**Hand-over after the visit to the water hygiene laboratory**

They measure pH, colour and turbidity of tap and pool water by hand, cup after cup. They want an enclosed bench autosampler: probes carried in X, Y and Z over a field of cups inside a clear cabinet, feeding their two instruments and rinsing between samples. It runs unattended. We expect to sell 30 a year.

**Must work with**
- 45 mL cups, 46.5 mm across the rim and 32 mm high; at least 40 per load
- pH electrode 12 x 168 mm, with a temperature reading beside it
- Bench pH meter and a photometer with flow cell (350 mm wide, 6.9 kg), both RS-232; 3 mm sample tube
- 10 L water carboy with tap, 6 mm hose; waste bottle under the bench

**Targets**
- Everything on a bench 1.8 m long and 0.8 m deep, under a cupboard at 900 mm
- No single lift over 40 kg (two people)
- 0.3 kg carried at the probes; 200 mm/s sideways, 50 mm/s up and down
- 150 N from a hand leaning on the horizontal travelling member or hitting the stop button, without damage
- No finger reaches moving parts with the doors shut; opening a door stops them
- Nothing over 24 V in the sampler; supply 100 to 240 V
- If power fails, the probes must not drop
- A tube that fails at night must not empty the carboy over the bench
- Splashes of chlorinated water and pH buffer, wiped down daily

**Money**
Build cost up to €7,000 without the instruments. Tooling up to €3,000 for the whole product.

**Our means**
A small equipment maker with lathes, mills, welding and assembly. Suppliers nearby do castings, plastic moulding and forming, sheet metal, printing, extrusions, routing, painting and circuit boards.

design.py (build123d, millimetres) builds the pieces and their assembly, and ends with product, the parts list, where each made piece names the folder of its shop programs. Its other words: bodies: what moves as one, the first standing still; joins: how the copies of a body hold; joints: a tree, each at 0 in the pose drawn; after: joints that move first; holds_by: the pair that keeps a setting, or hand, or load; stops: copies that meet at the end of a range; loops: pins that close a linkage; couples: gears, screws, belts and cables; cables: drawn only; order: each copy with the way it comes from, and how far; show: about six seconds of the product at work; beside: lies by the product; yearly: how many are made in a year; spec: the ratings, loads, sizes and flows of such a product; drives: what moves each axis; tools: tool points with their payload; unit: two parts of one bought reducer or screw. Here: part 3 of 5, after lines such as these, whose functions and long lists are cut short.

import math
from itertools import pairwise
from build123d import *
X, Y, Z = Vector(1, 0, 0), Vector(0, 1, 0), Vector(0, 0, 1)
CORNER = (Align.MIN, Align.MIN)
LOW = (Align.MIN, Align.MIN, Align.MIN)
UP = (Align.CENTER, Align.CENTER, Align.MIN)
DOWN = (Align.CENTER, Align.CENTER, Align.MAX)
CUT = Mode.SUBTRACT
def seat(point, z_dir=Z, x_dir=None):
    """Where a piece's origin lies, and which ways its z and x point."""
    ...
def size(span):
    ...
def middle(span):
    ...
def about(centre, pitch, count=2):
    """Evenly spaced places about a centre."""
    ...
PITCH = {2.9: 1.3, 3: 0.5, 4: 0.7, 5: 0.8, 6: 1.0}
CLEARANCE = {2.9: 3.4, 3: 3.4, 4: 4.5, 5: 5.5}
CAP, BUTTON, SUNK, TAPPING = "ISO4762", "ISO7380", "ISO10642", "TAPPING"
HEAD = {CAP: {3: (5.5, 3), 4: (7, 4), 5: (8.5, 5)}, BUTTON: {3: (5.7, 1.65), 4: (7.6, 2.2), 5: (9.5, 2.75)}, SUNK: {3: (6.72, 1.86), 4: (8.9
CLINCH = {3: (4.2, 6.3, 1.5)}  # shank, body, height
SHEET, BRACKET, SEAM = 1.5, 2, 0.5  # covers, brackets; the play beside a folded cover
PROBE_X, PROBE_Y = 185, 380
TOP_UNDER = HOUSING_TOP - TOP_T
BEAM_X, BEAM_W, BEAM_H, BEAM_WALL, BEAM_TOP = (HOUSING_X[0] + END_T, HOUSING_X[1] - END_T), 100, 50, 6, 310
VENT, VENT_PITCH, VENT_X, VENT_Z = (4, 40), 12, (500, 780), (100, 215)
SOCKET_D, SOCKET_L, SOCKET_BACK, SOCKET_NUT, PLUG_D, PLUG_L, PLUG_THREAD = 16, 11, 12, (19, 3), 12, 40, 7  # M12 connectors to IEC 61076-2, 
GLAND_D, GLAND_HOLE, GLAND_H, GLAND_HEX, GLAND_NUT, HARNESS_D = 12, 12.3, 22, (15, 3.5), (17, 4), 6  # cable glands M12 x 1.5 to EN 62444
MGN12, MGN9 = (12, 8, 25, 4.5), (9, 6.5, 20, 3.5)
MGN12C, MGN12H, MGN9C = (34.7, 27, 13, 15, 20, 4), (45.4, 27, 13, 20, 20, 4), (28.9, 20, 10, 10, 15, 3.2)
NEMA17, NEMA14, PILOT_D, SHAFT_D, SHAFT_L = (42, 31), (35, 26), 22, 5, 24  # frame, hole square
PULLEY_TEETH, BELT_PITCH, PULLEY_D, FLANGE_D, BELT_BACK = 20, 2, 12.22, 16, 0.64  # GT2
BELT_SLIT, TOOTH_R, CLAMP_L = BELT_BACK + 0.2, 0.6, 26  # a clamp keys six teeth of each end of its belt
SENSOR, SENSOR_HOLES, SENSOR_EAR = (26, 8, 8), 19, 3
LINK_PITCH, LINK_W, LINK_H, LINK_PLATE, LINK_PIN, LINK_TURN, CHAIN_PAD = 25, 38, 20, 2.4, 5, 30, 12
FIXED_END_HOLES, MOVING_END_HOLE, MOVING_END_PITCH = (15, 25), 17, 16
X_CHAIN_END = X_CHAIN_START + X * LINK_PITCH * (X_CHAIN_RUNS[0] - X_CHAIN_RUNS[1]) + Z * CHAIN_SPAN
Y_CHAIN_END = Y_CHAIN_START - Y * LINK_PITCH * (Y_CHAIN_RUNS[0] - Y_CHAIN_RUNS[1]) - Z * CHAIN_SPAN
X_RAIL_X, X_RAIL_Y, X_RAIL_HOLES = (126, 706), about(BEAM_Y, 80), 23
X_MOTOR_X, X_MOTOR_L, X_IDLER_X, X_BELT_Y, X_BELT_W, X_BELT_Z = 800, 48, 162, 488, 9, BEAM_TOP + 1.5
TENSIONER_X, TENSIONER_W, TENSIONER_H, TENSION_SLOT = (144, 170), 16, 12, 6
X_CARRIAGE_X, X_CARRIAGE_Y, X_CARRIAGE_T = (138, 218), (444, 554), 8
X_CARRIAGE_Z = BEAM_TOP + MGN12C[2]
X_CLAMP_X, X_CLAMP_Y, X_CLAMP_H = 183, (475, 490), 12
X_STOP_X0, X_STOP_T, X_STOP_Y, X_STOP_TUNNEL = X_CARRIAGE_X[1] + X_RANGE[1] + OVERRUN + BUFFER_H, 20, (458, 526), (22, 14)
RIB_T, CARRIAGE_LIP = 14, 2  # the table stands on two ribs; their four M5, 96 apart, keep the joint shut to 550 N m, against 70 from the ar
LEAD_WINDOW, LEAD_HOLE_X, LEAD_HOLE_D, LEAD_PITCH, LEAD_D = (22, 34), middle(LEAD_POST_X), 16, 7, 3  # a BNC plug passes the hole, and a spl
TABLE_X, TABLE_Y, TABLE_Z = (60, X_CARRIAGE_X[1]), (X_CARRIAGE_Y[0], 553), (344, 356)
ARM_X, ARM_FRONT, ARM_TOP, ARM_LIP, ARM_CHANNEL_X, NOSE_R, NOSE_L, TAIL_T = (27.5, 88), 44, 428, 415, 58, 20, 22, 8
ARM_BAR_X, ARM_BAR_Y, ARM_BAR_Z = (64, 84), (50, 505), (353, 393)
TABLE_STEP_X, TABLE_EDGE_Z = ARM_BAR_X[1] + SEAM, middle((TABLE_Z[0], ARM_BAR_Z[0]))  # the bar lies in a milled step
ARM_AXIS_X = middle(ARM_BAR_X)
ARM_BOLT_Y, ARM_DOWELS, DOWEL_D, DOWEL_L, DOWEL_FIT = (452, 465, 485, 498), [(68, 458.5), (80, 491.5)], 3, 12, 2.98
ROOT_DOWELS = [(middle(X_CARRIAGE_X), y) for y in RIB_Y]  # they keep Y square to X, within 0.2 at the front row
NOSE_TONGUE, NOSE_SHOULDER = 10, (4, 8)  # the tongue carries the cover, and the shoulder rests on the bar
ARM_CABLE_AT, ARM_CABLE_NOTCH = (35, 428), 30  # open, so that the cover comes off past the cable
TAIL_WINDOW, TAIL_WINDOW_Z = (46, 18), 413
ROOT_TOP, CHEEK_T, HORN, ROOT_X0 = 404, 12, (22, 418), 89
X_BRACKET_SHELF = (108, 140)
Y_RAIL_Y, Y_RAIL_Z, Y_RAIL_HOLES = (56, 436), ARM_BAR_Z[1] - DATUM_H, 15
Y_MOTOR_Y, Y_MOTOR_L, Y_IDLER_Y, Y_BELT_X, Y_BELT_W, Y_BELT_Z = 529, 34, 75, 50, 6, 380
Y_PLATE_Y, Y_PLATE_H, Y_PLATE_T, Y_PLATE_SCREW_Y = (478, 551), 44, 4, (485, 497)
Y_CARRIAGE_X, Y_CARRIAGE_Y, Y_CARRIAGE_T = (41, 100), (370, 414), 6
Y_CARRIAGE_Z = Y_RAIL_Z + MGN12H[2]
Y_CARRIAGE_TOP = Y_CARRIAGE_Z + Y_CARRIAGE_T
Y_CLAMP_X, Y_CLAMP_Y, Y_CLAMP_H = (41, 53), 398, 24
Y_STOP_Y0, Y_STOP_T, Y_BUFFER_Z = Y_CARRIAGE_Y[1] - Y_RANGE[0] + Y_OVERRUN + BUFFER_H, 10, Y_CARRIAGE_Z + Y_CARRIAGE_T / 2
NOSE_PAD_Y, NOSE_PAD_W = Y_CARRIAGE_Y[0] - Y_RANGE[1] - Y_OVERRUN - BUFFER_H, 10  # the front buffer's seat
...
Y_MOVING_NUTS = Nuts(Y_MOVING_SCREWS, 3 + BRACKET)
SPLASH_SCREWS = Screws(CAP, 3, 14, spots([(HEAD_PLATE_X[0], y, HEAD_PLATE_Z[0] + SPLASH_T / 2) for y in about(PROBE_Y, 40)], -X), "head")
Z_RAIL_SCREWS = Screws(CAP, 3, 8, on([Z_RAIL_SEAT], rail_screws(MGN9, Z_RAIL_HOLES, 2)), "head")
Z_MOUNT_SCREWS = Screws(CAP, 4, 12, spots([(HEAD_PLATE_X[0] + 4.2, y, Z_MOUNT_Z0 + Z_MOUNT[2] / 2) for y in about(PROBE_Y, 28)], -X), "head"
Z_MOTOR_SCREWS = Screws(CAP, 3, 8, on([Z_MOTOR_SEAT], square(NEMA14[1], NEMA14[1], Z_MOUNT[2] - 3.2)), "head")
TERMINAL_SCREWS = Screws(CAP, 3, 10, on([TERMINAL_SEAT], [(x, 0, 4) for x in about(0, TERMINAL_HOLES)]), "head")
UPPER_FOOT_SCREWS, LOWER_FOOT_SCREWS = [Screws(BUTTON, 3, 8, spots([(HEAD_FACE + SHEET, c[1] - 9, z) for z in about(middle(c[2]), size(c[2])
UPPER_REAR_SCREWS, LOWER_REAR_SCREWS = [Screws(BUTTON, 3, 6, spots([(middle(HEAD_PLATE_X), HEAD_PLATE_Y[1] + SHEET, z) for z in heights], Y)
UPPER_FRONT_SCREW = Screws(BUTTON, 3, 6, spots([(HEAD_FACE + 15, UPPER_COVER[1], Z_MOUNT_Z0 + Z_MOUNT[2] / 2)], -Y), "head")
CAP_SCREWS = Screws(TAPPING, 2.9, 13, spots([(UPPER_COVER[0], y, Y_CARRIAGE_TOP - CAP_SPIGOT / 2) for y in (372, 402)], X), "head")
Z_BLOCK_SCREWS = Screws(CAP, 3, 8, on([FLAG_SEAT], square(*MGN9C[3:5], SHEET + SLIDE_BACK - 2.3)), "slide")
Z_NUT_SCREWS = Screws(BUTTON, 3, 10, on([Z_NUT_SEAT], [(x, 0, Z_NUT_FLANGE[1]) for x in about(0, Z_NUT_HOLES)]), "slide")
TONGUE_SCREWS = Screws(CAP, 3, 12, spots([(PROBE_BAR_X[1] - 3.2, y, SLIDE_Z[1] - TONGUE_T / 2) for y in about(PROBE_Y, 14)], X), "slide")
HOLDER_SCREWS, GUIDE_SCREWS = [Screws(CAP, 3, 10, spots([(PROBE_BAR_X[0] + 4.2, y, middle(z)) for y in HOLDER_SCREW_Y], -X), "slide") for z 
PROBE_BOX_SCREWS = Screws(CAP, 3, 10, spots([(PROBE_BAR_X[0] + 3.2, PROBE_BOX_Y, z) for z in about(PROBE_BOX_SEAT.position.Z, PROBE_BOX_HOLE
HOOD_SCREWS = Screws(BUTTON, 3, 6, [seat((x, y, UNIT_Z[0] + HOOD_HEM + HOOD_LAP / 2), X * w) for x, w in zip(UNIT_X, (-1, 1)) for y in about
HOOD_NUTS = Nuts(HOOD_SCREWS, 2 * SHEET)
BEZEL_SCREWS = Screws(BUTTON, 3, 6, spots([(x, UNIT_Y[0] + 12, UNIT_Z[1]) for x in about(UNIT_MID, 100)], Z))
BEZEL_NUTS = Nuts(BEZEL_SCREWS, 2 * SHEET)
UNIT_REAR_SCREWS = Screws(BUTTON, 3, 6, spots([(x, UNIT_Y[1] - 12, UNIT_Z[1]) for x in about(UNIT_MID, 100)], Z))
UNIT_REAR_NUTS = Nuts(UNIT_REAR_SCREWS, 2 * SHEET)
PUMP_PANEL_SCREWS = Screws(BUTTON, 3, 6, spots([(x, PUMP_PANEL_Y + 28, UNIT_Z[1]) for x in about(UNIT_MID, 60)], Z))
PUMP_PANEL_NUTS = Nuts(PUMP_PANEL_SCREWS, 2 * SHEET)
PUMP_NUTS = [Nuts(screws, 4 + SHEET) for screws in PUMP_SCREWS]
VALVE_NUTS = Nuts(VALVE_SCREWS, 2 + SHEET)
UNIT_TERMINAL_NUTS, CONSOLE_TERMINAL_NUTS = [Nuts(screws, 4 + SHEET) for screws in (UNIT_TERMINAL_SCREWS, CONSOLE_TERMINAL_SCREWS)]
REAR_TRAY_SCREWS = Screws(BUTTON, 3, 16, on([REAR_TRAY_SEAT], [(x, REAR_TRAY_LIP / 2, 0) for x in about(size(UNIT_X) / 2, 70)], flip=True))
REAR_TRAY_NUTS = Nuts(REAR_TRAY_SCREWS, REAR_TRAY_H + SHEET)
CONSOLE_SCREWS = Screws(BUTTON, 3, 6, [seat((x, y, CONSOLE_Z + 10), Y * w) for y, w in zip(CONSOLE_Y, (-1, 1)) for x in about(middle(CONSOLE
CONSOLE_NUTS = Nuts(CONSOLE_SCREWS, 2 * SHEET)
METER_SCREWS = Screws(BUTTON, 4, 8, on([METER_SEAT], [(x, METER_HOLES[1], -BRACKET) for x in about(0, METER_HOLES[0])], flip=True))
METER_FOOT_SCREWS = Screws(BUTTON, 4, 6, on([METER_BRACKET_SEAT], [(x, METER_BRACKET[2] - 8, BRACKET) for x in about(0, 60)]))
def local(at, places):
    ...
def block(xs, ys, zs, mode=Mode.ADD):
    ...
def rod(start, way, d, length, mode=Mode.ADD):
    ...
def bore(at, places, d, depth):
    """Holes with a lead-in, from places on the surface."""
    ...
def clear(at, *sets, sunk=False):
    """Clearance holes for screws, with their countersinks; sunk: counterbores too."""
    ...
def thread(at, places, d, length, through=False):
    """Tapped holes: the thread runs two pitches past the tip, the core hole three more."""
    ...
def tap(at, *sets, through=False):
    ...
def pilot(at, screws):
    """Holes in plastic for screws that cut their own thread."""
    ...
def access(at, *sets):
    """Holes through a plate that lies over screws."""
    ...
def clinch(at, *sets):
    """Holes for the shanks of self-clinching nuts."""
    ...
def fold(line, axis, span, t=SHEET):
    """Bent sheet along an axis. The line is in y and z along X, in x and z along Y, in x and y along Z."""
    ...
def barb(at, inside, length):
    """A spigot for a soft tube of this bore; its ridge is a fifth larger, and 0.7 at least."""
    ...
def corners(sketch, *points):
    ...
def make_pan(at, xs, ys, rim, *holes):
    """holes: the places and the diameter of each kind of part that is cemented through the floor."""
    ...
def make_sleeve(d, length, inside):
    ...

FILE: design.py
def make_idler(width):
    """A flanged wheel on two sealed ball bearings; z = 0 is the belt's edge."""
    with BuildPart() as wheel:
        rod((0, 0, -1), Z, PULLEY_D, width + 2)
        rod((0, 0, -0.3), -Z, FLANGE_D, 0.7)
        rod((0, 0, width + 0.3), Z, FLANGE_D, 0.7)
        Hole(7.06 / 2)
        rod((0, 0, width - 1), Z, 8.6, 2, CUT)
        rod((0, 0, 2), Z, 9, width - 5, CUT)
    return wheel.part


def make_idler_race(width):
    with BuildPart() as race:
        rod((0, 0, -1.5), Z, 7, width + 1)
        rod((0, 0, 2.05), Z, 8.9, width - 5.1)
        Hole(4.1 / 2)
    return race.part


def make_belt(centres, width):
    """The belt's back, from the idler at the origin along +x, strung to 25 N. It is cut to length, with both ends in its clamp; drawn endless and without teeth"""
    with BuildPart() as belt:
        with BuildSketch():
            with Locations((centres / 2, 0)):
                SlotCenterToCenter(centres, PULLEY_D + 2 * BELT_BACK)
                SlotCenterToCenter(centres, PULLEY_D, mode=CUT)
        extrude(amount=width)
    return belt.part


def belt_slit():
    """Room for a GT2 belt along x; its teeth point to +y."""
    with BuildSketch() as slit:
        Rectangle(CLAMP_L, BELT_SLIT, align=(Align.MIN, Align.MAX))
        with Locations(*[(x, 0) for x in about(CLAMP_L / 2, BELT_PITCH, CLAMP_L // BELT_PITCH - 1)]):
            SlotCenterToCenter(0.4, 2 * TOOTH_R, rotation=90)
    return slit.sketch


def make_x_belt_clamp():
    front = -PULLEY_D / 2
    with BuildPart() as clamp:
        block((0, CLAMP_L), [y - X_BELT_Y for y in X_CLAMP_Y], (-X_CLAMP_H, 0))
        extrude(Plane(origin=(0, front, -X_CLAMP_H)) * belt_slit(), X_CLAMP_H + X_BELT_Z + X_BELT_W + 0.3 - X_CARRIAGE_Z, mode=CUT)
        pilot(X_CLAMP_SEAT, X_CLAMP_SCREWS)
    return clamp.part


def make_y_belt_clamp():
    upper = Y_BELT_Z + PULLEY_D / 2 - Y_CARRIAGE_Z
    with BuildPart() as clamp:
        block((0, size(Y_CLAMP_X)), (0, CLAMP_L), (-Y_CLAMP_H, 0))
        extrude(Plane(origin=(0, 0, upper), x_dir=Y, z_dir=-X) * belt_slit(), Y_BELT_X + 0.3 - Y_CLAMP_X[0], dir=X, mode=CUT)
        pilot(Y_CLAMP_SEAT, Y_CLAMP_SCREWS)
    return clamp.part


def make_sensor():
    with BuildPart() as sensor:
        Box(*SENSOR[:2], SENSOR_EAR, align=UP)
        Box(SENSOR_HOLES - 7, *SENSOR[1:], align=UP)
        with GridLocations(SENSOR_HOLES, 0, 2, 1):
            Hole(3.2 / 2)
    return sensor.part


def make_rubber_foot(d, height):
    with BuildPart() as foot:
        Cone(0.42 * d, d / 2, height, align=DOWN)
    return foot.part


def make_lead_nut():
    """Without power, slide and payload turn the screw with 2 mN m at most; the motor's detent holds 8."""
    with BuildPart() as nut:
        Cylinder(Z_NUT_FLANGE[0] / 2, Z_NUT_FLANGE[1], align=UP)
        Cylinder(Z_NUT_D / 2, Z_NUT_L - Z_NUT_FLANGE[1], align=DOWN)
        Hole(Z_SCREW_D / 2 + 0.05)  # Tr8 x 4, its thread left plain
        with GridLocations(Z_NUT_HOLES, 0, 2, 1):
            Hole(3.4 / 2)
    return nut.part


def chain_plates(outer, centre, span):
    """A pair of side plates, round about a pivot: outer ones with holes, inner ones with pins."""
    far = LINK_W / 2 if outer else LINK_W / 2 - LINK_PLATE - 0.2
    for way in (-1, 1):
        block(span, sorted((way * far, way * (far - LINK_PLATE))), (-LINK_H / 2, LINK_H / 2))
        rod((centre, way * far, 0), -Y * way, LINK_H, LINK_PLATE)
        if outer:
            rod((centre, way * far, 0), -Y * way, LINK_PIN + 0.1, LINK_PLATE, CUT)
        else:
            rod((centre, way * far, 0), Y * way, LINK_PIN, LINK_PLATE + 0.2)


def make_chain_link():
    """Holes at the origin, pins one pitch along x, +z toward the inside of the bend; the stops in its pivots are left off."""
    clear_of, inside = LINK_H / 2 + 0.4, LINK_W / 2 - 2 * LINK_PLATE - 0.2
    with BuildPart() as link:
        chain_plates(True, 0, (0, LINK_PITCH - clear_of))
        chain_plates(False, LINK_PITCH, (clear_of, LINK_PITCH))
        for way in (-1, 1):
            block((clear_of, LINK_PITCH - clear_of), sorted((way * inside, way * LINK_W / 2)), (-LINK_H / 2, LINK_H / 2))
            block((clear_of, LINK_PITCH - 2), (-inside, inside), sorted((way * LINK_H / 2, way * (LINK_H / 2 - 2))))
    return link.part


def make_chain_fixed_end():
    length, half = FIXED_END_HOLES[1] + 5, LINK_W / 2 - LINK_PLATE - 0.2
    with BuildPart() as end:
        chain_plates(False, 0, (-length, 0))
        block((-length, -LINK_H / 2 - 1), (-half, half), (-CHAIN_PAD, 3 - CHAIN_PAD))
        with Locations(*[(-x, 0, 0) for x in FIXED_END_HOLES]):
            Hole(CLEARANCE[3] / 2)
    return end.part


def make_chain_moving_end():
    length = MOVING_END_HOLE + 7
    with BuildPart() as end:
        chain_plates(True, 0, (0, length))
        block((LINK_H / 2 + 1, length), (-LINK_W / 2, LINK_W / 2), (-CHAIN_PAD, 3 - CHAIN_PAD))
        with Locations(*[(MOVING_END_HOLE, y, 0) for y in about(0, MOVING_END_PITCH)]):
            Hole(CLEARANCE[3] / 2)
    return end.part


# ---------------------------------------------------------------- X carriage
def make_tensioner():
    with BuildPart() as slider:
        block((0, size(TENSIONER_X)), (-TENSIONER_W / 2, TENSIONER_W / 2), (-TENSIONER_H, 0))
        thread(TENSIONER_SEAT, JACK_SCREW.places, JACK_SCREW.d, JACK_SCREW.length + TENSION_SLOT / 2)
        tap(TENSIONER_SEAT, X_IDLER_SCREW, through=True)
    return slider.part


def make_x_stop():
    with BuildPart() as stop:
        with BuildSketch():
            Rectangle(size(X_STOP_Y), TOP_UNDER - BEAM_TOP, align=CORNER)
            with Locations((X_BELT_Y - X_STOP_Y[0], 0)):
                RectangleRounded(X_STOP_TUNNEL[0], 2 * X_STOP_TUNNEL[1], 4.5, mode=CUT)  # the belt passes
        extrude(amount=X_STOP_T)
        tap(X_STOP_SEAT, X_STOP_SCREWS, LEAD_POST_SCREWS)
    return stop.part


def make_x_carriage():
    """A channel out of solid bar. The lip under its front edge lies against the front blocks, and so parallel to the rail."""
    at, length, depth = X_CARRIAGE_SEAT, size(X_CARRIAGE_X), size(X_CARRIAGE_Y)
    with BuildPart() as carriage:
        Box(length, depth, TABLE_Z[0] - X_CARRIAGE_Z, align=LOW)
        block((0, length), (RIB_T, depth - RIB_T), (X_CARRIAGE_T, TABLE_Z[0] - X_CARRIAGE_Z), CUT)
        block((0, length), (0, X_RAIL_Y[0] - MGN12C[1] / 2 - X_CARRIAGE_Y[0]), (-CARRIAGE_LIP, 0))
        clear(at, X_BLOCK_SCREWS, X_CLAMP_SCREWS, sunk=True)  # MGN12C
        tap(at, TABLE_SCREWS)
        bore(at, spots([(x, y, TABLE_Z[0]) for x, y in ROOT_DOWELS], Z), DOWEL_D + 0.05, DOWEL_L - 4)
    return carriage.part


def make_table():
    at = TABLE_SEAT
    with BuildPart() as table:
        Box(size(TABLE_X), size(TABLE_Y), size(TABLE_Z), align=LOW)
        block((0, TABLE_STEP_X - TABLE_X[0]), (0, size(TABLE_Y)), (ARM_BAR_Z[0] - TABLE_Z[0], size(TABLE_Z)), CUT)
        clear(at, ARM_BOLTS, CHEEK_SCREWS, TABLE_SCREWS)
        access(at, X_CLAMP_SCREWS)
        tap(at, ROOT_FRONT_SCREWS, X_BRACKET_SCREWS, TAIL_SCREWS)
        bore(at, [*spots([(x, y, ARM_BAR_Z[0]) for x, y in ARM_DOWELS], Z), *spots([(x, y, TABLE_Z[0]) for x, y in ROOT_DOWELS], -Z)], DOWEL_FIT, size(TABLE_Z))
    return table.part


def make_cheek():
    height = ROOT_TOP - SHEET - TABLE_Z[1]
    with BuildPart() as cheek:
        with BuildSketch() as outline:
            Rectangle(size(TABLE_Y), height, align=CORNER)
            Rectangle(HORN[0], HORN[1] - TABLE_Z[1], align=CORNER)
            fillet([*outline.vertices().group_by(Axis.Y)[-1], *corners(outline, (HORN[0], height))], 4.5)
        extrude(amount=CHEEK_T)
        tap(CHEEK_SEAT, CHEEK_SCREWS, ROOT_TOP_SCREWS)
    return cheek.part


def make_root_cover():
    width, height = TABLE_X[1] - ROOT_X0, ROOT_TOP - TABLE_Z[0]
    with BuildPart() as cover:
        fold([(size(TABLE_Y), height), (-SHEET, height), (-SHEET, 0)], X, (0, width))
        block((width - CHEEK_T - 0.5, width), (-SHEET, HORN[0] + 5), (0, height), CUT)
        clear(ROOT_COVER_SEAT, ROOT_FRONT_SCREWS, ROOT_TOP_SCREWS)
    return cover.part


def make_x_chain_bracket():
    height, reach = X_CHAIN_END.Z - CHAIN_PAD - TABLE_Z[0], X_CHAIN_END.Y + LINK_W / 2 - TABLE_Y[1]
    with BuildPart() as bracket:
        fold([(reach, height), (0, height), (0, 0)], X, [x - ROOT_X0 for x in X_BRACKET_SHELF], BRACKET)
        block((0, TABLE_X[1] - CHEEK_T - ROOT_X0), (0, BRACKET), (0, height - 2 * BRACKET - 2))
        clear(X_BRACKET_SEAT, X_BRACKET_SCREWS)
        clinch(X_BRACKET_SEAT, X_MOVING_NUTS)
    return bracket.part


# ---------------------------------------------------------------- Arm
def make_arm_bar():
    at = ARM_BAR_SEAT
    with BuildPart() as bar:
        Box(size(ARM_BAR_X), size(ARM_BAR_Y), Y_RAIL_Z - ARM_BAR_Z[0], align=(Align.CENTER, Align.MIN, Align.MIN))
        block((-size(ARM_BAR_X) / 2, -MGN12[0] / 2), (0, Y_RAIL_Y[1] - ARM_BAR_Y[0]), (0, size(ARM_BAR_Z)))  # the rail's shoulder
        tap(at, ARM_BOLTS, Y_RAIL_SCREWS, Y_PLATE_SCREWS, Y_IDLER_SCREW, Y_STOP_SCREWS, Y_FIXED_SCREWS, NOSE_SCREWS, SENSOR_SCREWS[1])
        thread(at, ARM_SPACERS, 3, 6)
        bore(at, spots([(x, y, ARM_BAR_Z[0]) for x, y in ARM_DOWELS], -Z), DOWEL_D + 0.05, DOWEL_L - 4)
    return bar.part


def make_y_motor_plate():
    at = Y_PLATE_SEAT
    with BuildPart() as plate:
        with BuildSketch():
            with Locations((middle(Y_PLATE_Y) - Y_MOTOR_Y, 0)):
                RectangleRounded(size(Y_PLATE_Y), Y_PLATE_H, 3)
            Circle(PILOT_D / 2 + 0.25, mode=CUT)  # NEMA 17
            with Locations(*[(y - Y_MOTOR_Y, 0) for y in Y_PLATE_SCREW_Y]):
                SlotCenterToCenter(3, CLEARANCE[4], mode=CUT)  # tensions the belt
        extrude(amount=Y_PLATE_T)
        clear(at, Y_MOTOR_SCREWS)
    return plate.part


def make_idler_spacer():
    return make_sleeve(*IDLER_SPACER)


def make_y_stop():
    """The lip of the arm's cover stands on it."""
    with BuildPart() as stop:
        Box(ARM_X[1] - ARM_BAR_X[0], Y_STOP_T, ARM_LIP - Y_RAIL_Z, align=LOW)
        clear(Y_STOP_SEAT, Y_STOP_SCREWS, sunk=True)
    return stop.part


def make_arm_cover():
    at, width, height = ARM_COVER_SEAT, size(ARM_X), ARM_TOP - ARM_BAR_Z[0]
    with BuildPart() as cover:
        fold([(width, ARM_LIP - ARM_BAR_Z[0]), (width, height), (0, height), (0, 0), (ARM_CHANNEL_X - ARM_X[0], 0)], Y, (SEAM, TABLE_Y[1] - SEAM - at.position.Y))
        with BuildSketch():
            with Locations((ARM_CABLE_AT[0] - ARM_X[0], ARM_CABLE_AT[1] - at.position.Y)):
                RectangleRounded(width, ARM_CABLE_NOTCH, 5, align=(Align.MIN, Align.CENTER))
        extrude(amount=SHEET, mode=CUT)
        clear(at, ARM_COVER_SCREWS)
    return cover.part


def make_nose():
    width, height, wall = size(ARM_X), ARM_TOP - ARM_BAR_Z[0], ARM_BAR_Y[0] - ARM_FRONT
    with BuildPart() as nose:
        with BuildSketch(Plane.YZ) as outline:
            Rectangle(NOSE_L, height, align=CORNER)
            fillet(corners(outline, (0, height)), NOSE_R)
        extrude(amount=width)
        fillet([e for e in nose.edges().filter_by(Axis.X, reverse=True) if e.center().Y < NOSE_L - 0.1 and e.center().Z > 0.1], 2 * SHEET)
        block((2 * SHEET, width), (wall, NOSE_L), (0, ARM_LIP - ARM_BAR_Z[0]), CUT)
        block((0, ARM_BAR_X[0] - ARM_X[0]), (wall, wall + 12), (0, size(ARM_BAR_Z)))
        block((2 * SHEET, width - 2 * SHEET), (NOSE_L, NOSE_L + NOSE_TONGUE), (ARM_LIP - ARM_BAR_Z[0], height - SHEET))
        chamfer(nose.edges().filter_by(Axis.X).group_by(Axis.Y)[-1].sort_by(Axis.Z)[-1], 1)
        block(about(ARM_AXIS_X - ARM_X[0], MGN12[0] - 1), (wall, wall + NOSE_SHOULDER[0]), [Y_RAIL_Z - ARM_BAR_Z[0] + z for z in (0, NOSE_SHOULDER[1])])
        block(about(ARM_AXIS_X - ARM_X[0], NOSE_PAD_W), (wall, NOSE_PAD_Y - ARM_FRONT), (Y_BUFFER_Z - NOSE_PAD_W / 2 - ARM_BAR_Z[0], ARM_LIP - ARM_BAR_Z[0]))
        clear(NOSE_SEAT, NOSE_SCREWS, sunk=True)
    return nose.part


def make_tail():
    with BuildPart() as tail:
        with BuildSketch() as outline:
            Rectangle(size(ARM_X), ARM_TOP - TABLE_Z[0], align=CORNER)
            fillet(outline.vertices(), 2 * SHEET)
            with Locations((size(ARM_X) / 2, TAIL_WINDOW_Z - TABLE_Z[0])):
                RectangleRounded(*TAIL_WINDOW, 5, mode=CUT)
        extrude(amount=TAIL_T)
        clear(TAIL_SEAT, TAIL_SCREWS)
    return tail.part


# ---------------------------------------------------------------- Head
def make_y_carriage():
    with BuildPart() as plate:
        Box(size(Y_CARRIAGE_X), size(Y_CARRIAGE_Y), Y_CARRIAGE_T, align=LOW)
        clear(Y_CARRIAGE_SEAT, Y_BLOCK_SCREWS, sunk=True)  # MGN12H
        clear(Y_CARRIAGE_SEAT, HEAD_SCREWS, Y_CLAMP_SCREWS)
    return plate.part


def make_head_plate():
    at, depth, height = HEAD_PLATE_SEAT, size(HEAD_PLATE_Y), size(HEAD_PLATE_Z)
    with BuildPart() as plate:
        with BuildSketch():
            Polygon((0, 0), (depth, 0), (depth, height), (HEAD_PLATE_NOSE[0], height), (0, height - HEAD_PLATE_NOSE[1]), align=None)
        extrude(amount=size(HEAD_PLATE_X))
        bore(at, spots([(HEAD_FACE, *HEAD_CABLE_AT)], X), 11, size(HEAD_PLATE_X))
        clear(at, SPLASH_SCREWS)
        clear(at, Z_MOUNT_SCREWS, sunk=True)
        tap(at, HEAD_SCREWS, UPPER_REAR_SCREWS, LOWER_REAR_SCREWS)
        tap(at, Z_RAIL_SCREWS, *SENSOR_SCREWS[2:], TERMINAL_SCREWS, UPPER_FOOT_SCREWS, LOWER_FOOT_SCREWS, Y_BRACKET_SCREWS, through=True)
    return plate.part


def make_y_chain_bracket():
    at, t = Y_BRACKET_SEAT, BRACKET
    left = Y_CHAIN_END.X - LINK_W / 2 - HEAD_PLATE_X[0]
    with BuildPart() as bracket:
        fold([(0, -Y_BRACKET_FOOT), (0, 0), (-12, 0)], Y, (8, HEAD_PLATE_Y[1] - Y_BRACKET_Y[0]), t)
        fold([(size(Y_BRACKET_Y), 0), (0, 0), (0, -Y_BRACKET_WEB)], X, (left, -2 * t - 2), t)
        with BuildSketch(Plane.XZ):
            Polygon((left, -12), (left, -Y_BRACKET_WEB), (-14, -Y_BRACKET_WEB), align=None)
        extrude(amount=-t, mode=CUT)
        clear(at, Y_BRACKET_SCREWS)
        clinch(at, Y_MOVING_NUTS)
    return bracket.part


def make_z_motor_mount():
    at = Z_MOUNT_SEAT
    with BuildPart() as mount:
        Box(*Z_MOUNT, align=(Align.MIN, Align.CENTER, Align.MIN))
        fillet(mount.edges().filter_by(Axis.Z).group_by(Axis.X)[-1], 3)
        bore(at, [Pos(Z_SCREW_X, PROBE_Y, Z_MOTOR_Z)], PILOT_D + 0.2, Z_MOUNT[2])  # NEMA 14
        clear(at, Z_MOTOR_SCREWS, sunk=True)
        tap(at, Z_MOUNT_SCREWS, UPPER_FRONT_SCREW)
    return mount.part


def make_splash_plate():
    with BuildPart() as plate:
        Box(LOWER_COVER[0] - 2 - HEAD_FACE, HEAD_PLATE_Y[1] - LOWER_COVER[1] - 2.5, SPLASH_T, align=LOW)
        fillet(plate.edges().filter_by(Axis.Z).group_by(Axis.X)[-1], 3)
        tap(SPLASH_SEAT, SPLASH_SCREWS)
    return plate.part


def make_head_cover(at, cover, *screws):
    right, front, rear = cover[0] - HEAD_FACE, cover[1] - PROBE_Y, HEAD_PLATE_Y[1] + SHEET - PROBE_Y
    with BuildPart() as shell:
        fold([(SHEET, front - COVER_FOOT), (SHEET, front), (right, front), (right, rear), (-size(HEAD_PLATE_X), rear)], Z, (0, size(cover[2])))
        with BuildSketch(Plane.YZ.offset(right)):
            with Locations((0, middle(COVER_SLOT_Z) - cover[2][0])):
                RectangleRounded(COVER_SLOT_W, size(COVER_SLOT_Z), 3)
        extrude(amount=-SHEET, mode=CUT)
        clear(at, *screws)
        if cover is UPPER_COVER:
            rod((SHORT_LEAD_AT[0] - HEAD_FACE, front, SHORT_LEAD_AT[1] - cover[2][0]), Y, SMALL_GROMMET[0], SHEET, CUT)
    return shell.part


def make_upper_head_cover():
    return make_head_cover(UPPER_COVER_SEAT, UPPER_COVER, UPPER_FOOT_SCREWS, UPPER_REAR_SCREWS, UPPER_FRONT_SCREW, CAP_SCREWS)


def make_lower_head_cover():
    return make_head_cover(LOWER_COVER_SEAT, LOWER_COVER, LOWER_FOOT_SCREWS, LOWER_REAR_SCREWS)

def make_head_cap():
    width, depth, height = UPPER_COVER[0] - HEAD_FACE, HEAD_PLATE_Y[1] + SHEET - UPPER_COVER[1], HEAD_TOP - Y_CARRIAGE_TOP
    with BuildPart() as cap:
        with BuildSketch(Plane.YZ) as outline:
            Rectangle(depth, height, align=CORNER)
            fillet(outline.vertices().group_by(Axis.Y)[-1], CAP_R)
        extrude(amount=width)
        fillet([e for e in cap.edges().filter_by(Axis.X, reverse=True) if e.center().Z > 0.1], 2 * SHEET)
        with BuildSketch():
            with Locations((width / 2, depth / 2)):
                RectangleRounded(width - 2 * SHEET, depth - 2 * (SHEET + SEAM), 3)
        extrude(amount=-CAP_SPIGOT)
        chamfer(cap.edges().group_by(Axis.Z)[0], 0.8)
        with BuildSketch(Plane.XY.offset(-CAP_SPIGOT)):
            with Locations((width / 2, depth / 2)):
                RectangleRounded(width - 2 * (SHEET + CAP_WALL), depth - 2 * (SHEET + CAP_WALL), 3)
        extrude(amount=CAP_SPIGOT + height - CAP_WALL, mode=CUT)
        with local(HEAD_CAP_SEAT, [HEAD_GLAND_SEAT * Pos(0, 0, GLAND_H)]):
            Cylinder(GLAND_WELL / 2 + GLAND_WELL_WALL, GLAND_H + GLAND_WELL_WALL, align=DOWN)
            Cylinder(GLAND_WELL / 2, GLAND_H - GLAND_HEX[1], align=DOWN, mode=CUT)
            Hole(GLAND_HOLE / 2 + 0.1)
        with BuildSketch(HEAD_CAP_SEAT.inverse() * HEAD_GLAND_SEAT):
            RegularPolygon(GLAND_HEX[0] / 2 + 0.3, 6, major_radius=False)  # holds the gland while its nut is tightened
        extrude(amount=GLAND_HEX[1], mode=CUT)
        for y in [place.position.Y - UPPER_COVER[1] for place in CAP_SCREWS.places]:
            block((width - SHEET - CAP_BOSS[0], width - SHEET - 1), about(y, CAP_BOSS[1]), (-CAP_SPIGOT, height - CAP_WALL))
        pilot(HEAD_CAP_SEAT, CAP_SCREWS)
    return cap.part


def make_terminal_block():
    with BuildPart() as strip:
        Box(*TERMINAL[:2], 4, align=UP)
        Box(TERMINAL_HOLES - 7, *TERMINAL[1:], align=UP)
        with GridLocations(TERMINAL_HOLES, 0, 2, 1):
            Hole(3.2 / 2)
    return strip.part


def make_z_flag():
    with BuildPart() as flag:
        with BuildSketch():
            RectangleRounded(*FLAG, 1)
        extrude(amount=SHEET)
        clear(FLAG_SEAT, Z_BLOCK_SCREWS)  # MGN9C
    return flag.part


def make_z_slide():
    at = SLIDE_SEAT
    with BuildPart() as slide:
        with BuildSketch(Plane.XZ) as outline:
            Rectangle(size(SLIDE_X), TONGUE_T, align=(Align.MIN, Align.MAX))
            Rectangle(SLIDE_BACK, size(SLIDE_Z), align=(Align.MIN, Align.MAX))
            fillet(corners(outline, (SLIDE_BACK, -TONGUE_T)), 4.5)
        extrude(amount=SLIDE_W / 2, both=True)
        bore(at, [Z_NUT_SEAT], Z_NUT_D + 0.3, TONGUE_T)
        clear(at, Z_BLOCK_SCREWS, sunk=True)  # MGN9C
        tap(at, Z_NUT_SCREWS, TONGUE_SCREWS)
    return slide.part


def make_probe_bar():
    height = size(PROBE_BAR_Z)
    with BuildPart() as bar:
        with BuildSketch() as outline:
            Rectangle(PROBE_BAR_W, height, align=(Align.CENTER, Align.MIN))
            with Locations((0, height)):
                Rectangle(PROBE_BOX_Y + PROBE_BOX[1] / 2 - PROBE_Y, PROBE_BOX[2], align=(Align.MIN, Align.MAX))
            fillet([*outline.vertices().group_by(Axis.Y)[-1], *corners(outline, (PROBE_BAR_W / 2, height - PROBE_BOX[2]))], 4.5)
        extrude(amount=size(PROBE_BAR_X))
        clear(PROBE_BAR_SEAT, TONGUE_SCREWS, HOLDER_SCREWS, GUIDE_SCREWS, PROBE_BOX_SCREWS, sunk=True)
    return bar.part


def make_probe_block(at, heights, screws, electrode):
    """All three probes slide freely in it."""
    with BuildPart() as holder:
        Box(HOLDER_L, size(HOLDER_Y), size(heights), align=LOW)
        fillet(holder.edges().filter_by(Axis.Z).group_by(Axis.X)[-1], 4)
        bore(at, spots([(*ELECTRODE_AT, heights[1])], Z), electrode, size(heights))
        bore(at, spots([(*p, heights[1]) for p in (NEEDLE_AT, THERMOMETER_AT)], Z), NEEDLE_BORE, size(heights))
        tap(at, screws)
    return holder.part


def make_probe_holder():
    return make_probe_block(HOLDER_SEAT, HOLDER_Z, HOLDER_SCREWS, ELECTRODE_BORE)


def make_probe_guide():
    return make_probe_block(GUIDE_SEAT, GUIDE_Z, GUIDE_SCREWS, ELECTRODE_D + 0.5)


def make_collar():
    """It grips all three probes and only rests on the holder: a tip that strikes something lifts it with under 1 N, by 52 if need be."""
    at, height, (d, tapped) = COLLAR_SEAT, size(COLLAR_Z), FERRULE_THREAD
    with BuildPart() as collar:
        Box(size(COLLAR_X), size(COLLAR_Y), height, align=LOW)
        fillet(collar.edges().filter_by(Axis.Z), 2)
        bore(at, [Pos(*ELECTRODE_AT, COLLAR_Z[1])], ELECTRODE_BORE, height)
        with local(at, [Pos(*p, COLLAR_Z[1]) for p in (NEEDLE_AT, THERMOMETER_AT)]):
            for across, depth in ((d, tapped), (d - PITCH[d], FERRULE_SEAT), (NEEDLE_D + 0.2, height)):
                Cylinder(across / 2, depth, align=DOWN, mode=CUT)
        with local(at, THUMBSCREW_SEATS[:1]):
            Cylinder(THUMBSCREW[0] / 2, 2 * THUMBSCREW[1], mode=CUT)
    return collar.part


def make_thumbscrew():
    """Its origin is its tip."""
    d, length = THUMBSCREW
    with BuildPart() as screw:
        Cylinder(d / 2, length, align=UP)
        with BuildSketch(Plane.XY.offset(length)):
            Circle(13 / 2)
            with PolarLocations(7, 10):
                Circle(1.1, mode=CUT)
        extrude(amount=6)
    return screw.part


def make_electrode():
    """Its origin is its tip."""
    with BuildPart() as glass:
        Cylinder(ELECTRODE_D / 2, ELECTRODE_L, align=UP)
        fillet(glass.edges().group_by(Axis.Z)[0], 5)
    return glass.part


def make_electrode_cap():
    with BuildPart() as cap:
        Cylinder(ELECTRODE_CAP[0] / 2, ELECTRODE_CAP[1], align=UP)
        chamfer(cap.edges().group_by(Axis.Z)[-1], 9, 4.5)
    return cap.part


def make_probe_tube(inside):
    """A 3 mm tube with its M6 nut and the ferrule, which the nut squeezes against the port's floor; the origin is under the nut's hexagon."""
    d, length = FERRULE_THREAD
    with BuildPart() as probe:
        Cylinder(NEEDLE_D / 2, FERRULE_NUT_Z - TIP_Z, align=DOWN)
        Cylinder(d / 2, length, align=DOWN)
        Cylinder((d - PITCH[d]) / 2 - 0.1, FERRULE_GAP + FERRULE_SEAT, align=DOWN)
        with BuildSketch():
            RegularPolygon(8 / 2, 6, major_radius=False, rotation=30)
        extrude(amount=8)
        Cylinder(NEEDLE_D / 2 + 1, FERRULE_NUT_H, align=UP)
        if inside:
            Hole(inside / 2)
    return probe.part


def make_probe_box():
    depth, width, height = PROBE_BOX
    with BuildPart() as box:
        Box(depth, width, height, align=(Align.MIN, Align.CENTER, Align.CENTER))
        fillet(box.edges().filter_by(Axis.X), 3)
        for z in about(0, PROBE_BOX_HOLES):
            rod((0, 0, z), X, 3, 7, CUT)
        rod((depth / 2, 0, height / 2), -Z, PROBE_PLUG[0], PLUG_THREAD + 2, CUT)
    return box.part


# ---------------------------------------------------------------- Pump unit and console
def make_pump_unit_chassis():
    """The flange on its rear wall is screwed to the hood."""
    at, depth, half, top = UNIT_SEAT, size(UNIT_Y), size(UNIT_INNER) / 2, size(UNIT_Z) - SHEET
    flat = half - 2 * SHEET - 1.5  # the floor between the bends of its side flanges, less a relief
    with BuildPart() as chassis:
        fold([(0, UNIT_SEAM[0] - UNIT_Z[0]), (0, 0), (depth, 0), (depth, top), (depth - UNIT_FLANGE, top)], X, (-flat, flat))
        fold([(-half, HOOD_HEM + HOOD_LAP), (-half, 0), (half, 0), (half, HOOD_HEM + HOOD_LAP)], Y, (4, depth - 4))
        for x in (-half, half - SHEET):
            block((x, x + SHEET), (SHEET + SEAM, 4), (3 * SHEET, HOOD_HEM + HOOD_LAP))  # the sides back the front against a blow on the stop button
        block((SEAM - half, half - SEAM), (0, SHEET), (3 * SHEET, UNIT_SEAM[0] - UNIT_Z[0]))
        block((SEAM - half, half - SEAM), (depth - SHEET, depth), (3 * SHEET, top - 3 * SHEET))
        with BuildSketch(Plane.XZ):
            with Locations((STOP_AT[0] - UNIT_MID, STOP_AT[1] - UNIT_Z[0])):
                Circle(STOP_HOLE / 2)  # 22 mm pilot device
            with Locations((ROCKER_AT[0] - UNIT_MID, ROCKER_AT[1] - UNIT_Z[0])):
                Rectangle(*ROCKER_HOLE)
        extrude(amount=-SHEET, mode=CUT)
        with BuildSketch(at.inverse() * PUMP_SEATS[1]):
            RectangleRounded(*PUMP_HOLE)
        extrude(amount=-SHEET, mode=CUT)
        for places, d in (([VALVE_SEAT, FEED_VALVE_SEAT], VALVE_D + 1), ([UNIT_GLAND_SEAT], GLAND_HOLE), (GROMMET_SEATS[6:], SMALL_GROMMET[0])):
            with local(at, places):
                Cylinder(d / 2, 2 * SHEET, mode=CUT)
        rod((TRAY_DRAIN_AT[0] - UNIT_MID, TRAY_DRAIN_AT[1] - UNIT_Y[0], 0), Z, TRAY_DRAIN[0] + 2, SHEET, CUT)
        clinch(at, HOOD_NUTS, UNIT_REAR_NUTS, PUMP_NUTS[1], VALVE_NUTS, UNIT_TERMINAL_NUTS, REAR_TRAY_NUTS)
    return chassis.part


def make_pump_unit_hood():
    half, height = size(UNIT_X) / 2, size(UNIT_Z)
    with BuildPart() as hood:
        fold([(half, HOOD_HEM), (half, height), (-half, height), (-half, HOOD_HEM)], Y, (0, size(UNIT_Y)))
        for z in about(SAMPLE_PUMP_AT[1] - UNIT_Z[0], PUMP_TRACK - PUMP_TUBE_D):
            rod((half, SIDE_HOLE_Y - UNIT_Y[0], z), -X, SMALL_GROMMET[0], SHEET, CUT)
        with BuildSketch(Plane.YZ):
            with Locations((size(UNIT_Y) - 90, height / 2)), GridLocations(VENT_PITCH, 0, 7, 1):
                SlotOverall(VENT[1], VENT[0], rotation=90)
        extrude(amount=half, both=True, mode=CUT)
        clear(UNIT_SEAT, HOOD_SCREWS, BEZEL_SCREWS, UNIT_REAR_SCREWS, PUMP_PANEL_SCREWS)
    return hood.part


def make_pump_unit_bezel():
    """It hangs on two screws from above, and comes off for a new pump tube."""
    half, height = size(UNIT_INNER) / 2 - SHEET - SEAM, UNIT_Z[1] - SHEET - UNIT_SEAM[1]
    with BuildPart() as bezel:
        fold([(UNIT_FLANGE, height), (0, height), (0, 0)], X, (-half, half))
        block((-half - SHEET, half + SHEET), (0, SHEET), (0, height - 3 * SHEET))
        with BuildSketch(Plane.XZ):
            with Locations((middle(WINDOW_X) - UNIT_MID, middle(WINDOW_Z) - UNIT_SEAM[1])):
                RectangleRounded(size(WINDOW_X), size(WINDOW_Z), 3)
        extrude(amount=-SHEET, mode=CUT)
        clinch(BEZEL_SEAT, BEZEL_NUTS)
    return bezel.part


def make_pump_window():
    with BuildPart() as window:
        with BuildSketch():
            RectangleRounded(size(WINDOW_X) + 2 * WINDOW_LAP, size(WINDOW_Z) + 2 * WINDOW_LAP, 3)
        extrude(amount=WINDOW_T)
    return window.part


def make_pump_panel():
    at, half, height = PUMP_PANEL_SEAT, size(UNIT_INNER) / 2 - 2, UNIT_Z[1] - SHEET - UNIT_SEAM[1]
    with BuildPart() as panel:
        fold([(PUMP_PANEL_FLANGE, height), (0, height), (0, 2 * SHEET), (UNIT_Y[0] + SHEET + SEAM - PUMP_PANEL_Y, 2 * SHEET)], X, (-half, half))
        with BuildSketch(at.inverse() * PUMP_SEATS[0]):
            RectangleRounded(*PUMP_HOLE)
        extrude(amount=-SHEET, mode=CUT)
        with local(at, GROMMET_SEATS[3:6]):
            Cylinder(SMALL_GROMMET[0] / 2, SHEET, mode=CUT)
        rod((TRAY_DRAIN_AT[0] - UNIT_MID, TRAY_DRAIN_AT[1] - PUMP_PANEL_Y, 0), Z, TRAY_DRAIN[0] + 2, 2 * SHEET, CUT)
        clinch(at, PUMP_PANEL_NUTS, PUMP_NUTS[0])
    return panel.part


def make_pump_tray():
    """Bedded in sealant on the panel's flange and against its face."""
    return make_pan(TRAY_SEAT, TRAY_X, TRAY_Y, size(TRAY_Z), ([Pos(*TRAY_DRAIN_AT, TRAY_Z[0])], TRAY_DRAIN[0]))


def make_tray_drain():
    """It leads past the switches and out under the floor."""
    d, wall, length = TRAY_DRAIN
    with BuildPart() as pipe:
        Cylinder(d / 2, length, align=UP)
        Hole(d / 2 - wall)
    return pipe.part


def make_rear_tray():
    """Its lip is screwed under the floor, so that the pocket also takes what runs down the rear wall."""
    width, depth, wall = size(UNIT_X), size(REAR_TRAY_Y), REAR_TRAY_WALL
    with BuildPart() as tray:
        with BuildSketch():
            RectangleRounded(width, depth, REAR_TRAY_R + wall, align=CORNER)
        extrude(amount=REAR_TRAY_H)
        with BuildSketch(Plane.XY.offset(wall)):
            with Locations((wall, REAR_TRAY_LIP)):
                RectangleRounded(width - 2 * wall, depth - REAR_TRAY_LIP - wall, REAR_TRAY_R, align=CORNER)
        extrude(amount=REAR_TRAY_H, mode=CUT)
        clear(REAR_TRAY_SEAT, REAR_TRAY_SCREWS)
    return tray.part


def make_pump_body():
    """Head and stepper of a peristaltic pump; z = 0 is the panel's face, and the tube leaves toward +x."""
    with BuildPart() as pump:
        Box(NEMA17[0], NEMA17[0], PUMP_MOTOR_L, align=DOWN)
        chamfer(pump.edges().filter_by(Axis.Z), 4)
        Cylinder(PUMP_D / 2, PUMP_H, align=UP)
        block((0, PUMP_D / 2 + 1), (-PUMP_D / 2, PUMP_D / 2), (0, PUMP_H))
        with BuildSketch():
            SlotCenterToCenter(PUMP_EARS, 10)
        extrude(amount=4)
        rod((0, 0, 5), Z, PUMP_TRACK, PUMP_H, CUT)
        for y in about(0, PUMP_TRACK - PUMP_TUBE_D):
            block((0, PUMP_D), (y - PUMP_TUBE_D / 2, y + PUMP_TUBE_D / 2), (PUMP_TUBE_UP - PUMP_TUBE_D / 2, PUMP_H), CUT)
        rod((0, 0, 5), -Z, SHAFT_D + 0.06, PUMP_MOTOR_L, CUT)
        rod((0, 0, -7), -Z, NEMA17[0] / 2 + 1, PUMP_MOTOR_L - 14, CUT)
        for x in about(0, PUMP_EARS):
            rod((x, 0, 0), Z, CLEARANCE[3], 4, CUT)
    return pump.part


def make_pump_rotor():
    reach = PUMP_TRACK / 2 - 2 - PUMP_ROLLER_D / 2  # the rollers leave two walls of tube
    with BuildPart() as rotor:
        rod((0, 0, 6), -Z, SHAFT_D, PUMP_MOTOR_L)
        rod((0, 0, -7.1), -Z, NEMA17[0] / 2, PUMP_MOTOR_L - 14.2)
        rod((0, 0, 5.5), Z, 2 * reach + 6, 2)
        rod((0, 0, 5.5), Z, 10, PUMP_H - 6.5)
        with Locations((0, 0, 7.5)), PolarLocations(reach, PUMP_ROLLERS):
            Cylinder(PUMP_ROLLER_D / 2, PUMP_H - 9, align=UP)
    return rotor.part


def make_pump_tube():
    r = (PUMP_TRACK - PUMP_TUBE_D) / 2
    with BuildPart() as tube:
        with BuildLine(Plane.XY.offset(PUMP_TUBE_UP)) as path:
            Line((PUMP_PORT, r), (0, r))
            ThreePointArc((0, r), (-r, 0), (0, -r))
            Line((0, -r), (PUMP_PORT, -r))
        with BuildSketch(Plane(origin=path.line @ 0, z_dir=X)):
            Circle(PUMP_TUBE_D / 2)
            Circle(PUMP_TUBE_BORE / 2, mode=CUT)
        sweep(path=path.line)
    return tube.part


def make_pump_lid():
    with BuildPart() as lid:
        with BuildSketch(Plane.XY.offset(PUMP_H)):
            Circle(PUMP_D / 2)
            Rectangle(PUMP_D / 2 + 1, PUMP_D, align=(Align.MIN, Align.CENTER))
        extrude(amount=2)
    return lid.part


def valve_body():
    """Coil, flange and head; z = 0 is the panel's face."""
    Cylinder(VALVE_D / 2, 38, align=DOWN)
    with BuildSketch() as flange:
        SlotCenterToCenter(VALVE_EARS, 10)
        Circle(VALVE_D / 2 + 2)
        with GridLocations(VALVE_EARS, 0, 2, 1):
            Circle(CLEARANCE[3] / 2, mode=CUT)
    extrude(flange.sketch, 2)
    Cylinder(VALVE_HEAD[0] / 2, VALVE_HEAD[1], align=UP)


def make_pinch_valve():
    """Without power its spring pinches the water's tube shut; with power it opens that and pinches the sample's."""
    with BuildPart() as valve:
        valve_body()
        for z in VALVE_TUBE_UP:
            rod((0, -VALVE_D / 2, z), Y, VALVE_TUBE[0], VALVE_D, CUT)
    return valve.part


def make_feed_valve():
    """Shut without power. It lies between the carboy and every tube that wears; its inlet is toward +y, and its seat is left off."""
    with BuildPart() as valve:
        valve_body()
        rod((0, -VALVE_HEAD[0] / 2 - 1, PUMP_TUBE_UP), Y, HOSE_D, VALVE_HEAD[0] + 2)
        for way, inside in ((Y, HOSE_BORE), (-Y, PUMP_TUBE_BORE)):
            barb(seat(Z * PUMP_TUBE_UP + way * (VALVE_HEAD[0] / 2 + 1), way), inside, inside + 6)
            rod(Z * PUMP_TUBE_UP, way, 0.7 * inside, VALVE_D, CUT)
    return valve.part


def make_feed_tee():
    """Barbs along z for the pump's tube and the feed valve's; toward +x a push-in socket for the hard tube."""
    body, branch = FEED_TEE
    with BuildPart() as tee:
        Box(body, body, body, align=UP)
        rod(Z * body / 2, X, PUSH_IN[0], branch)
        for end in (seat((0, 0, 0), -Z), Pos(0, 0, body)):
            barb(end, PUMP_TUBE_BORE, PUMP_TUBE_BORE + 6)
        rod((branch, 0, body / 2), -X, LEAD_D, PUSH_IN[2], CUT)
        rod(Z * body / 2, X, VALVE_TUBE[1], branch, CUT)
        Hole(0.35 * PUMP_TUBE_BORE)
    return tee.part


def make_valve_tube():
    d, inside, length = VALVE_TUBE
    with BuildPart() as tube:
        Cylinder(d / 2, length)
        Hole(inside / 2)
    return tube.part


def make_union(inside, other=0):
    """A barb toward -z for a soft tube of this bore; toward +z another barb, or a push-in socket for the hard tube."""
    with BuildPart() as union:
        barb(seat((0, 0, 0), -Z), inside, inside + 6)
        if other:
            Cylinder(other / 2 + 2, UNION_COLLAR, align=UP)
            barb(Pos(0, 0, UNION_COLLAR), other, other + 6)
        else:
            Cylinder(PUSH_IN[0] / 2, PUSH_IN[1], align=UP)
            rod((0, 0, PUSH_IN[1]), -Z, LEAD_D, PUSH_IN[2], CUT)
        Hole(0.35 * inside)
    return union.part


def make_stop_button():
    """22 mm latching mushroom button; z = 0 is the panel's face."""
    with BuildPart() as button:
        rod((0, 0, 12), Z, STOP_D, 10)
        fillet(button.edges().group_by(Axis.Z)[-1], 7)
        Cylinder(20 / 2, 12, align=UP)
        Cylinder(29 / 2, 5, align=UP)
        Cylinder(22 / 2, 36, align=DOWN)
    return button.part


def make_ring_nut(d, flats, height):
    with BuildPart() as nut:
        with BuildSketch():
            RegularPolygon(flats / 2, 6, major_radius=False)
            Circle(d / 2, mode=CUT)
        extrude(amount=height)
    return nut.part


def make_rocker():
    with BuildPart() as switch:
        Box(21, 15, 2, align=UP)
        Box(19, 12.7, 11, align=DOWN)
        Box(7.8, 4.8, 17, align=DOWN)
        with BuildSketch(Plane.XZ):
            Polygon((-8, 2), (8, 2), (8, 5), (-8, 3), align=None)
        extrude(amount=5, both=True)
    return switch.part


def make_console_base():
    half, depth = size(CONSOLE_X) / 2, size(CONSOLE_Y)
    with BuildPart() as base:
        fold([(-half, CONSOLE_REAR_H), (-half, 0), (half, 0), (half, CONSOLE_REAR_H)], Y, (0, depth))
        with BuildSketch(Plane.YZ):
            Polygon((0, CONSOLE_FRONT_H), (depth, CONSOLE_REAR_H), (0, CONSOLE_REAR_H), align=None)
        extrude(amount=half, both=True, mode=CUT)
        flat = half - 2 * SHEET - 3
        for y in (0, depth - 4 * SHEET):
            block((-flat - 2, flat + 2), (y, y + 4 * SHEET), (0, SHEET), CUT)
        fold([(SHEET, CONSOLE_FLANGE), (SHEET, 0), (depth - SHEET, 0), (depth - SHEET, CONSOLE_FLANGE)], X, (-flat, flat))
        clinch(CONSOLE_SEAT, CONSOLE_NUTS, CONSOLE_TERMINAL_NUTS)
    return base.part


def make_console_shell():
    at, half, depth = CONSOLE_SEAT, size(CONSOLE_X) / 2 - SHEET - SEAM, size(CONSOLE_Y)
    with BuildPart() as shell:
        fold([(depth, 2 * SHEET), (depth, CONSOLE_REAR_H), (0, CONSOLE_FRONT_H), (0, 2 * SHEET)], X, (-half, half))
        with local(at, [TOUCH_SEAT]):
            Box(*TOUCH_HOLE, 4 * SHEET, mode=CUT)
        with local(at, [DISPLAY_SEAT]):
            Box(*DISPLAY, 4 * SHEET, mode=CUT)
        with local(at, [CONSOLE_GLAND_SEAT]):
            Cylinder(GLAND_HOLE / 2, 4 * SHEET, mode=CUT)
        clear(at, CONSOLE_SCREWS)
    return shell.part


def make_panel_unit(face, hole, proud, deep):
    """A display whose rim lies on the panel round its cut-out."""
    with BuildPart() as unit:
        with BuildSketch():
            RectangleRounded(*face, 3)
        extrude(amount=proud)
        Box(hole[0] - 0.6, hole[1] - 0.6, deep, align=DOWN)
    return unit.part


# ---------------------------------------------------------------- Instruments
def make_meter_bracket():
    width, leaning, foot = METER_BRACKET
    lean = math.radians(METER_LEAN)
    with BuildPart() as bracket:
        fold([(leaning * math.sin(lean), leaning * math.cos(lean)), (0, 0), (foot, 0)], X, (-width / 2, width / 2), BRACKET)
        clear(METER_BRACKET_SEAT, METER_SCREWS, METER_FOOT_SCREWS)
    return bracket.part


def meter_outline(width, height):
    half = [(0.36, -0.5), (0.5, -0.28), (0.5, 0.02), (0.38, 0.5)]
    with BuildSketch() as outline:
        Polygon(*[(u * width, v * height) for u, v in half], *[(-u * width, v * height) for u, v in reversed(half)], align=None)
        fillet(outline.vertices(), 16)
    return outline.sketch


def make_meter():
    centre = METER_BACK[1] / 2
    with BuildPart() as meter:
        loft([Pos(0, centre, z) * meter_outline(*s) for z, s in ((0, METER_BACK), (METER_T - 8, METER_FACE), (METER_T - 3, METER_FACE), (METER_T, [v - 6 for v in METER_FACE]))], ruled=True)
        with Locations((0, centre + METER_SCREEN_UP, METER_T)):
            Box(*METER_SCREEN, 1, align=DOWN, mode=CUT)
        with Locations((0, centre - 32, METER_T)), GridLocations(28, 24, 4, 2):
            Cylinder(7, 1.5, align=UP)
        for x in about(0, METER_HOLES[0]):
            rod((x, METER_HOLES[1], 0), Z, 4, 8, CUT)
    return meter.part


def make_photometer():
    """The moulded case; its origin is the middle of its underside."""
    with BuildPart() as case:
        for y, width, crease, height in PHOTOMETER_ROWS:
            half = [(width / 2 - 6, 0), (width / 2, crease), (width / 2 - PHOTOMETER_SHOULDER, height)]
            with BuildSketch(Plane.XZ.offset(-y)) as section:
                Polygon(*half, *[(-u, v) for u, v in reversed(half)], align=None)
                fillet(section.vertices().group_by(Axis.Y)[-1], 26)
                fillet(corners(section, *[(way * u, v) for u, v in half[:2] for way in (-1, 1)]), 14)
        loft()
        fillet([edge for end in (0, -1) for edge in case.faces().sort_by(Axis.Y)[end].edges()], 10)
        with BuildSketch(Plane.XY.offset(PHOTOMETER_ROWS[-1][2]), mode=Mode.PRIVATE) as seam:
            with BuildLine():
                FilletPolyline(*LID_SEAM, radius=20)
            trace(line_width=SEAM_GROOVE[0])
        add(extrude(seam.sketch, POD_AT[2], dir=Z, mode=Mode.PRIVATE) - Pos(0, 0, -SEAM_GROOVE[1]) * case.part, mode=CUT)  # the lid's seam
        with BuildSketch(Plane.XZ.offset(-NOSE_Y)):
            with Locations((NOSE_X, 10)):
                RectangleRounded(*NOSE_FACE, 12, align=(Align.CENTER, Align.MIN))
        extrude(amount=-60)
        with Locations(*[(NOSE_X, NOSE_Y, z) for z in NOSE_VENT_Z]):
            Box(*NOSE_VENT, align=(Align.CENTER, Align.MIN, Align.CENTER), mode=CUT)
        with BuildSketch(Pos(POD_AT) * Rot(POD_TILT, 0, 0) * Plane.XY):
            RectangleRounded(*POD[:2], 14)
        extrude(amount=-3 * POD[2])
    return case.part


def make_photometer_foot():
    with BuildPart() as foot:
        with BuildSketch():
            RectangleRounded(*PHOTOMETER_BASE, 24)
        extrude(amount=-PHOTOMETER_FOOT)
        with BuildSketch(Plane.XY.offset(FOOT_SEAM - PHOTOMETER_FOOT)):
            RectangleRounded(*PHOTOMETER_BASE, 24)
            offset(amount=-SEAM_GROOVE[1], mode=CUT)
        extrude(amount=SEAM_GROOVE[0], mode=CUT)
    return foot.part


def make_carboy():
    r, neck, top = CARBOY_D / 2, CARBOY_NECK / 2, CARBOY_H - 3

    def skin(inset):
        with BuildSketch(Plane.XZ) as half:
            Polygon((0, inset), (r - inset, inset), (r - inset, CARBOY_SHOULDER + 40 - inset), (neck - inset, top - CARBOY_CAP[1] - 8 - inset), (neck - inset, top), (0, top), align=None)
            fillet(corners(half, (r, 0)), 28 - inset)
            fillet(corners(half, (r, CARBOY_SHOULDER + 40)), 62 - inset)
        return half.sketch

    with BuildPart() as carboy:
        revolve(skin(0), Axis.Z)
        rod((0, 0, TAP_Z), -Y, TAP_D + 6, r + 2)
        for turn in (CARBOY_TURN, CARBOY_TURN + 180):
            with BuildSketch(Rot(0, 0, turn) * Pos(r - 8, 0, CARBOY_SHOULDER + 52) * Plane.XY):
                RectangleRounded(84, 96, 24)
                with Locations((10, 0)):
                    RectangleRounded(36, 68, 12, mode=CUT)
            extrude(amount=12)
            with BuildSketch(*[Rot(0, 0, turn) * Pos(r - 32, y, CARBOY_SHOULDER + 52) * Rot(90, 0, 0) for y in about(0, CARBOY_GUSSET_PITCH)]):
                Polygon((0, 0), (0, -CARBOY_GUSSET[1]), (CARBOY_GUSSET[0], 0), align=None)
            extrude(amount=CARBOY_GUSSET[2] / 2, both=True)
        revolve(skin(CARBOY_WALL), Axis.Z, mode=CUT)
        rod((0, 0, TAP_Z), -Y, 16, r + 2, CUT)
    return carboy.part


def make_carboy_cap():
    d, height = CARBOY_CAP
    with BuildPart() as cap:
        with BuildSketch():
            Circle(d / 2)
            with PolarLocations(d / 2 + 1, 24):
                Circle(2.5, mode=CUT)
        extrude(amount=6 - height)
        rod((0, 0, 6 - height), Z, *CARBOY_RIM)
        with Locations((0, 0, 0)):
            Cone(d / 2 - 2, d / 2 - 6, 6, align=UP)
        rod((0, 0, 6), -Z, *CARBOY_CAP_DISH, CUT)
        rod((0, 0, 3), -Z, CARBOY_NECK, height, CUT)
    return cap.part


def make_tap():
    with BuildPart() as cock:
        rod((-22, 0, 0), X, TAP_D, 78)
        fillet(cock.edges().filter_by(GeomType.CIRCLE), 3)
        rod((0, 0, 0), Y, TAP_D - 4, TAP_REACH - CARBOY_D / 2 - 2)
        rod((0, 0, 0), Y, 16, TAP_REACH - CARBOY_D / 2 + 4)
        rod((-8, 0, 0), Z, 18, 24)
        rod((0, 0, 0), -X, 14, 100)
        rod(-X * TAP_COLLAR[0], -X, *TAP_COLLAR[1:])
        rod((0, 0, 0), -X, 6, 100, CUT)
        rod((0, 0, 0), Y, 6, TAP_REACH, CUT)
    return cock.part


def make_tap_lever():
    with BuildPart() as lever:
        with BuildSketch(Plane.YZ.offset(56)):
            Circle(10)
            with Locations((0, -22)):
                SlotOverall(56, 13, rotation=90)
        extrude(amount=13)
    return lever.part


def make_hose_coupling():
    with BuildPart() as coupling:
        rod((-COUPLING_L / 2, 0, 0), X, HOSE_D + 2, COUPLING_L)
        rod((-COUPLING_L / 4, 0, 0), X, FITTING_D, COUPLING_L / 2)
        rod((-COUPLING_L / 2, 0, 0), X, HOSE_BORE, COUPLING_L, CUT)
    return coupling.part


def make_water_filter():
    """It keeps grit off the feed valve's seat. The inlet is toward -y and the outlet toward -x; its mesh is left off."""
    (d, height), port = FILTER_BOWL, Z * FILTER_FOOT[1] / 2
    with BuildPart() as capsule:
        Cylinder(d / 2, height, align=UP)
        fillet(capsule.edges().group_by(Axis.Z)[-1], 4)
        rod((0, 0, 0), Z, *FILTER_FOOT)
        for way in (-Y, -X):
            rod(port, way, FITTING_D, FILTER_PORT)
            barb(seat(port + way * FILTER_PORT, way), HOSE_BORE, HOSE_BORE + 6)
            rod(port, way, 0.7 * HOSE_BORE, 2 * FILTER_PORT, CUT)
        rod((0, 0, 2), Z, d - 4, height - 4, CUT)
    return capsule.part

def make_tube_tee():
    """Along x, with its branch toward -y."""
    with BuildPart() as tee:
        for d, mode in ((TUBE_TEE_D, Mode.ADD), (2, CUT)):
            rod((-TUBE_TEE_L / 2, 0, 0), X, d, TUBE_TEE_L, mode)
            rod((0, 0, 0), -Y, 0.9 * d, TUBE_TEE_L / 2, mode)
    return tee.part


# ---------------------------------------------------------------- Standard parts
def make_screw(standard, d, length):
    across, height = HEAD[standard][d]
    top = 0 if standard == SUNK else height
    with BuildPart() as screw:
        Cylinder(d / 2, length, align=DOWN)
        if standard == SUNK:
            Cone(d / 2, across / 2, height, align=DOWN)
        elif standard == CAP:
            Cylinder(across / 2, height, align=UP)
        else:
            with BuildSketch(Plane.XZ):
                with BuildLine():
                    Polyline((0.2 * across, height), (0, height), (0, 0), (across / 2, 0), (across / 2, 0.15 * height))
                    RadiusArc((0.2 * across, height), (across / 2, 0.15 * height), 0.6 * across)
                make_face()
            revolve(axis=Axis.Z)
        with BuildSketch(Plane.XY.offset(top)):
            RegularPolygon(d * (0.4 if standard == CAP else 0.3), 6, major_radius=False)
        extrude(amount=-0.55 * height, mode=CUT)
    return screw.part


def make_clinch_nut(d):
    shank, body, height = CLINCH[d]
    with BuildPart() as nut:
        Cylinder(body / 2, height, align=UP)
        Cylinder(shank / 2, 0.9, align=DOWN)
        Hole(d / 2)
    return nut.part
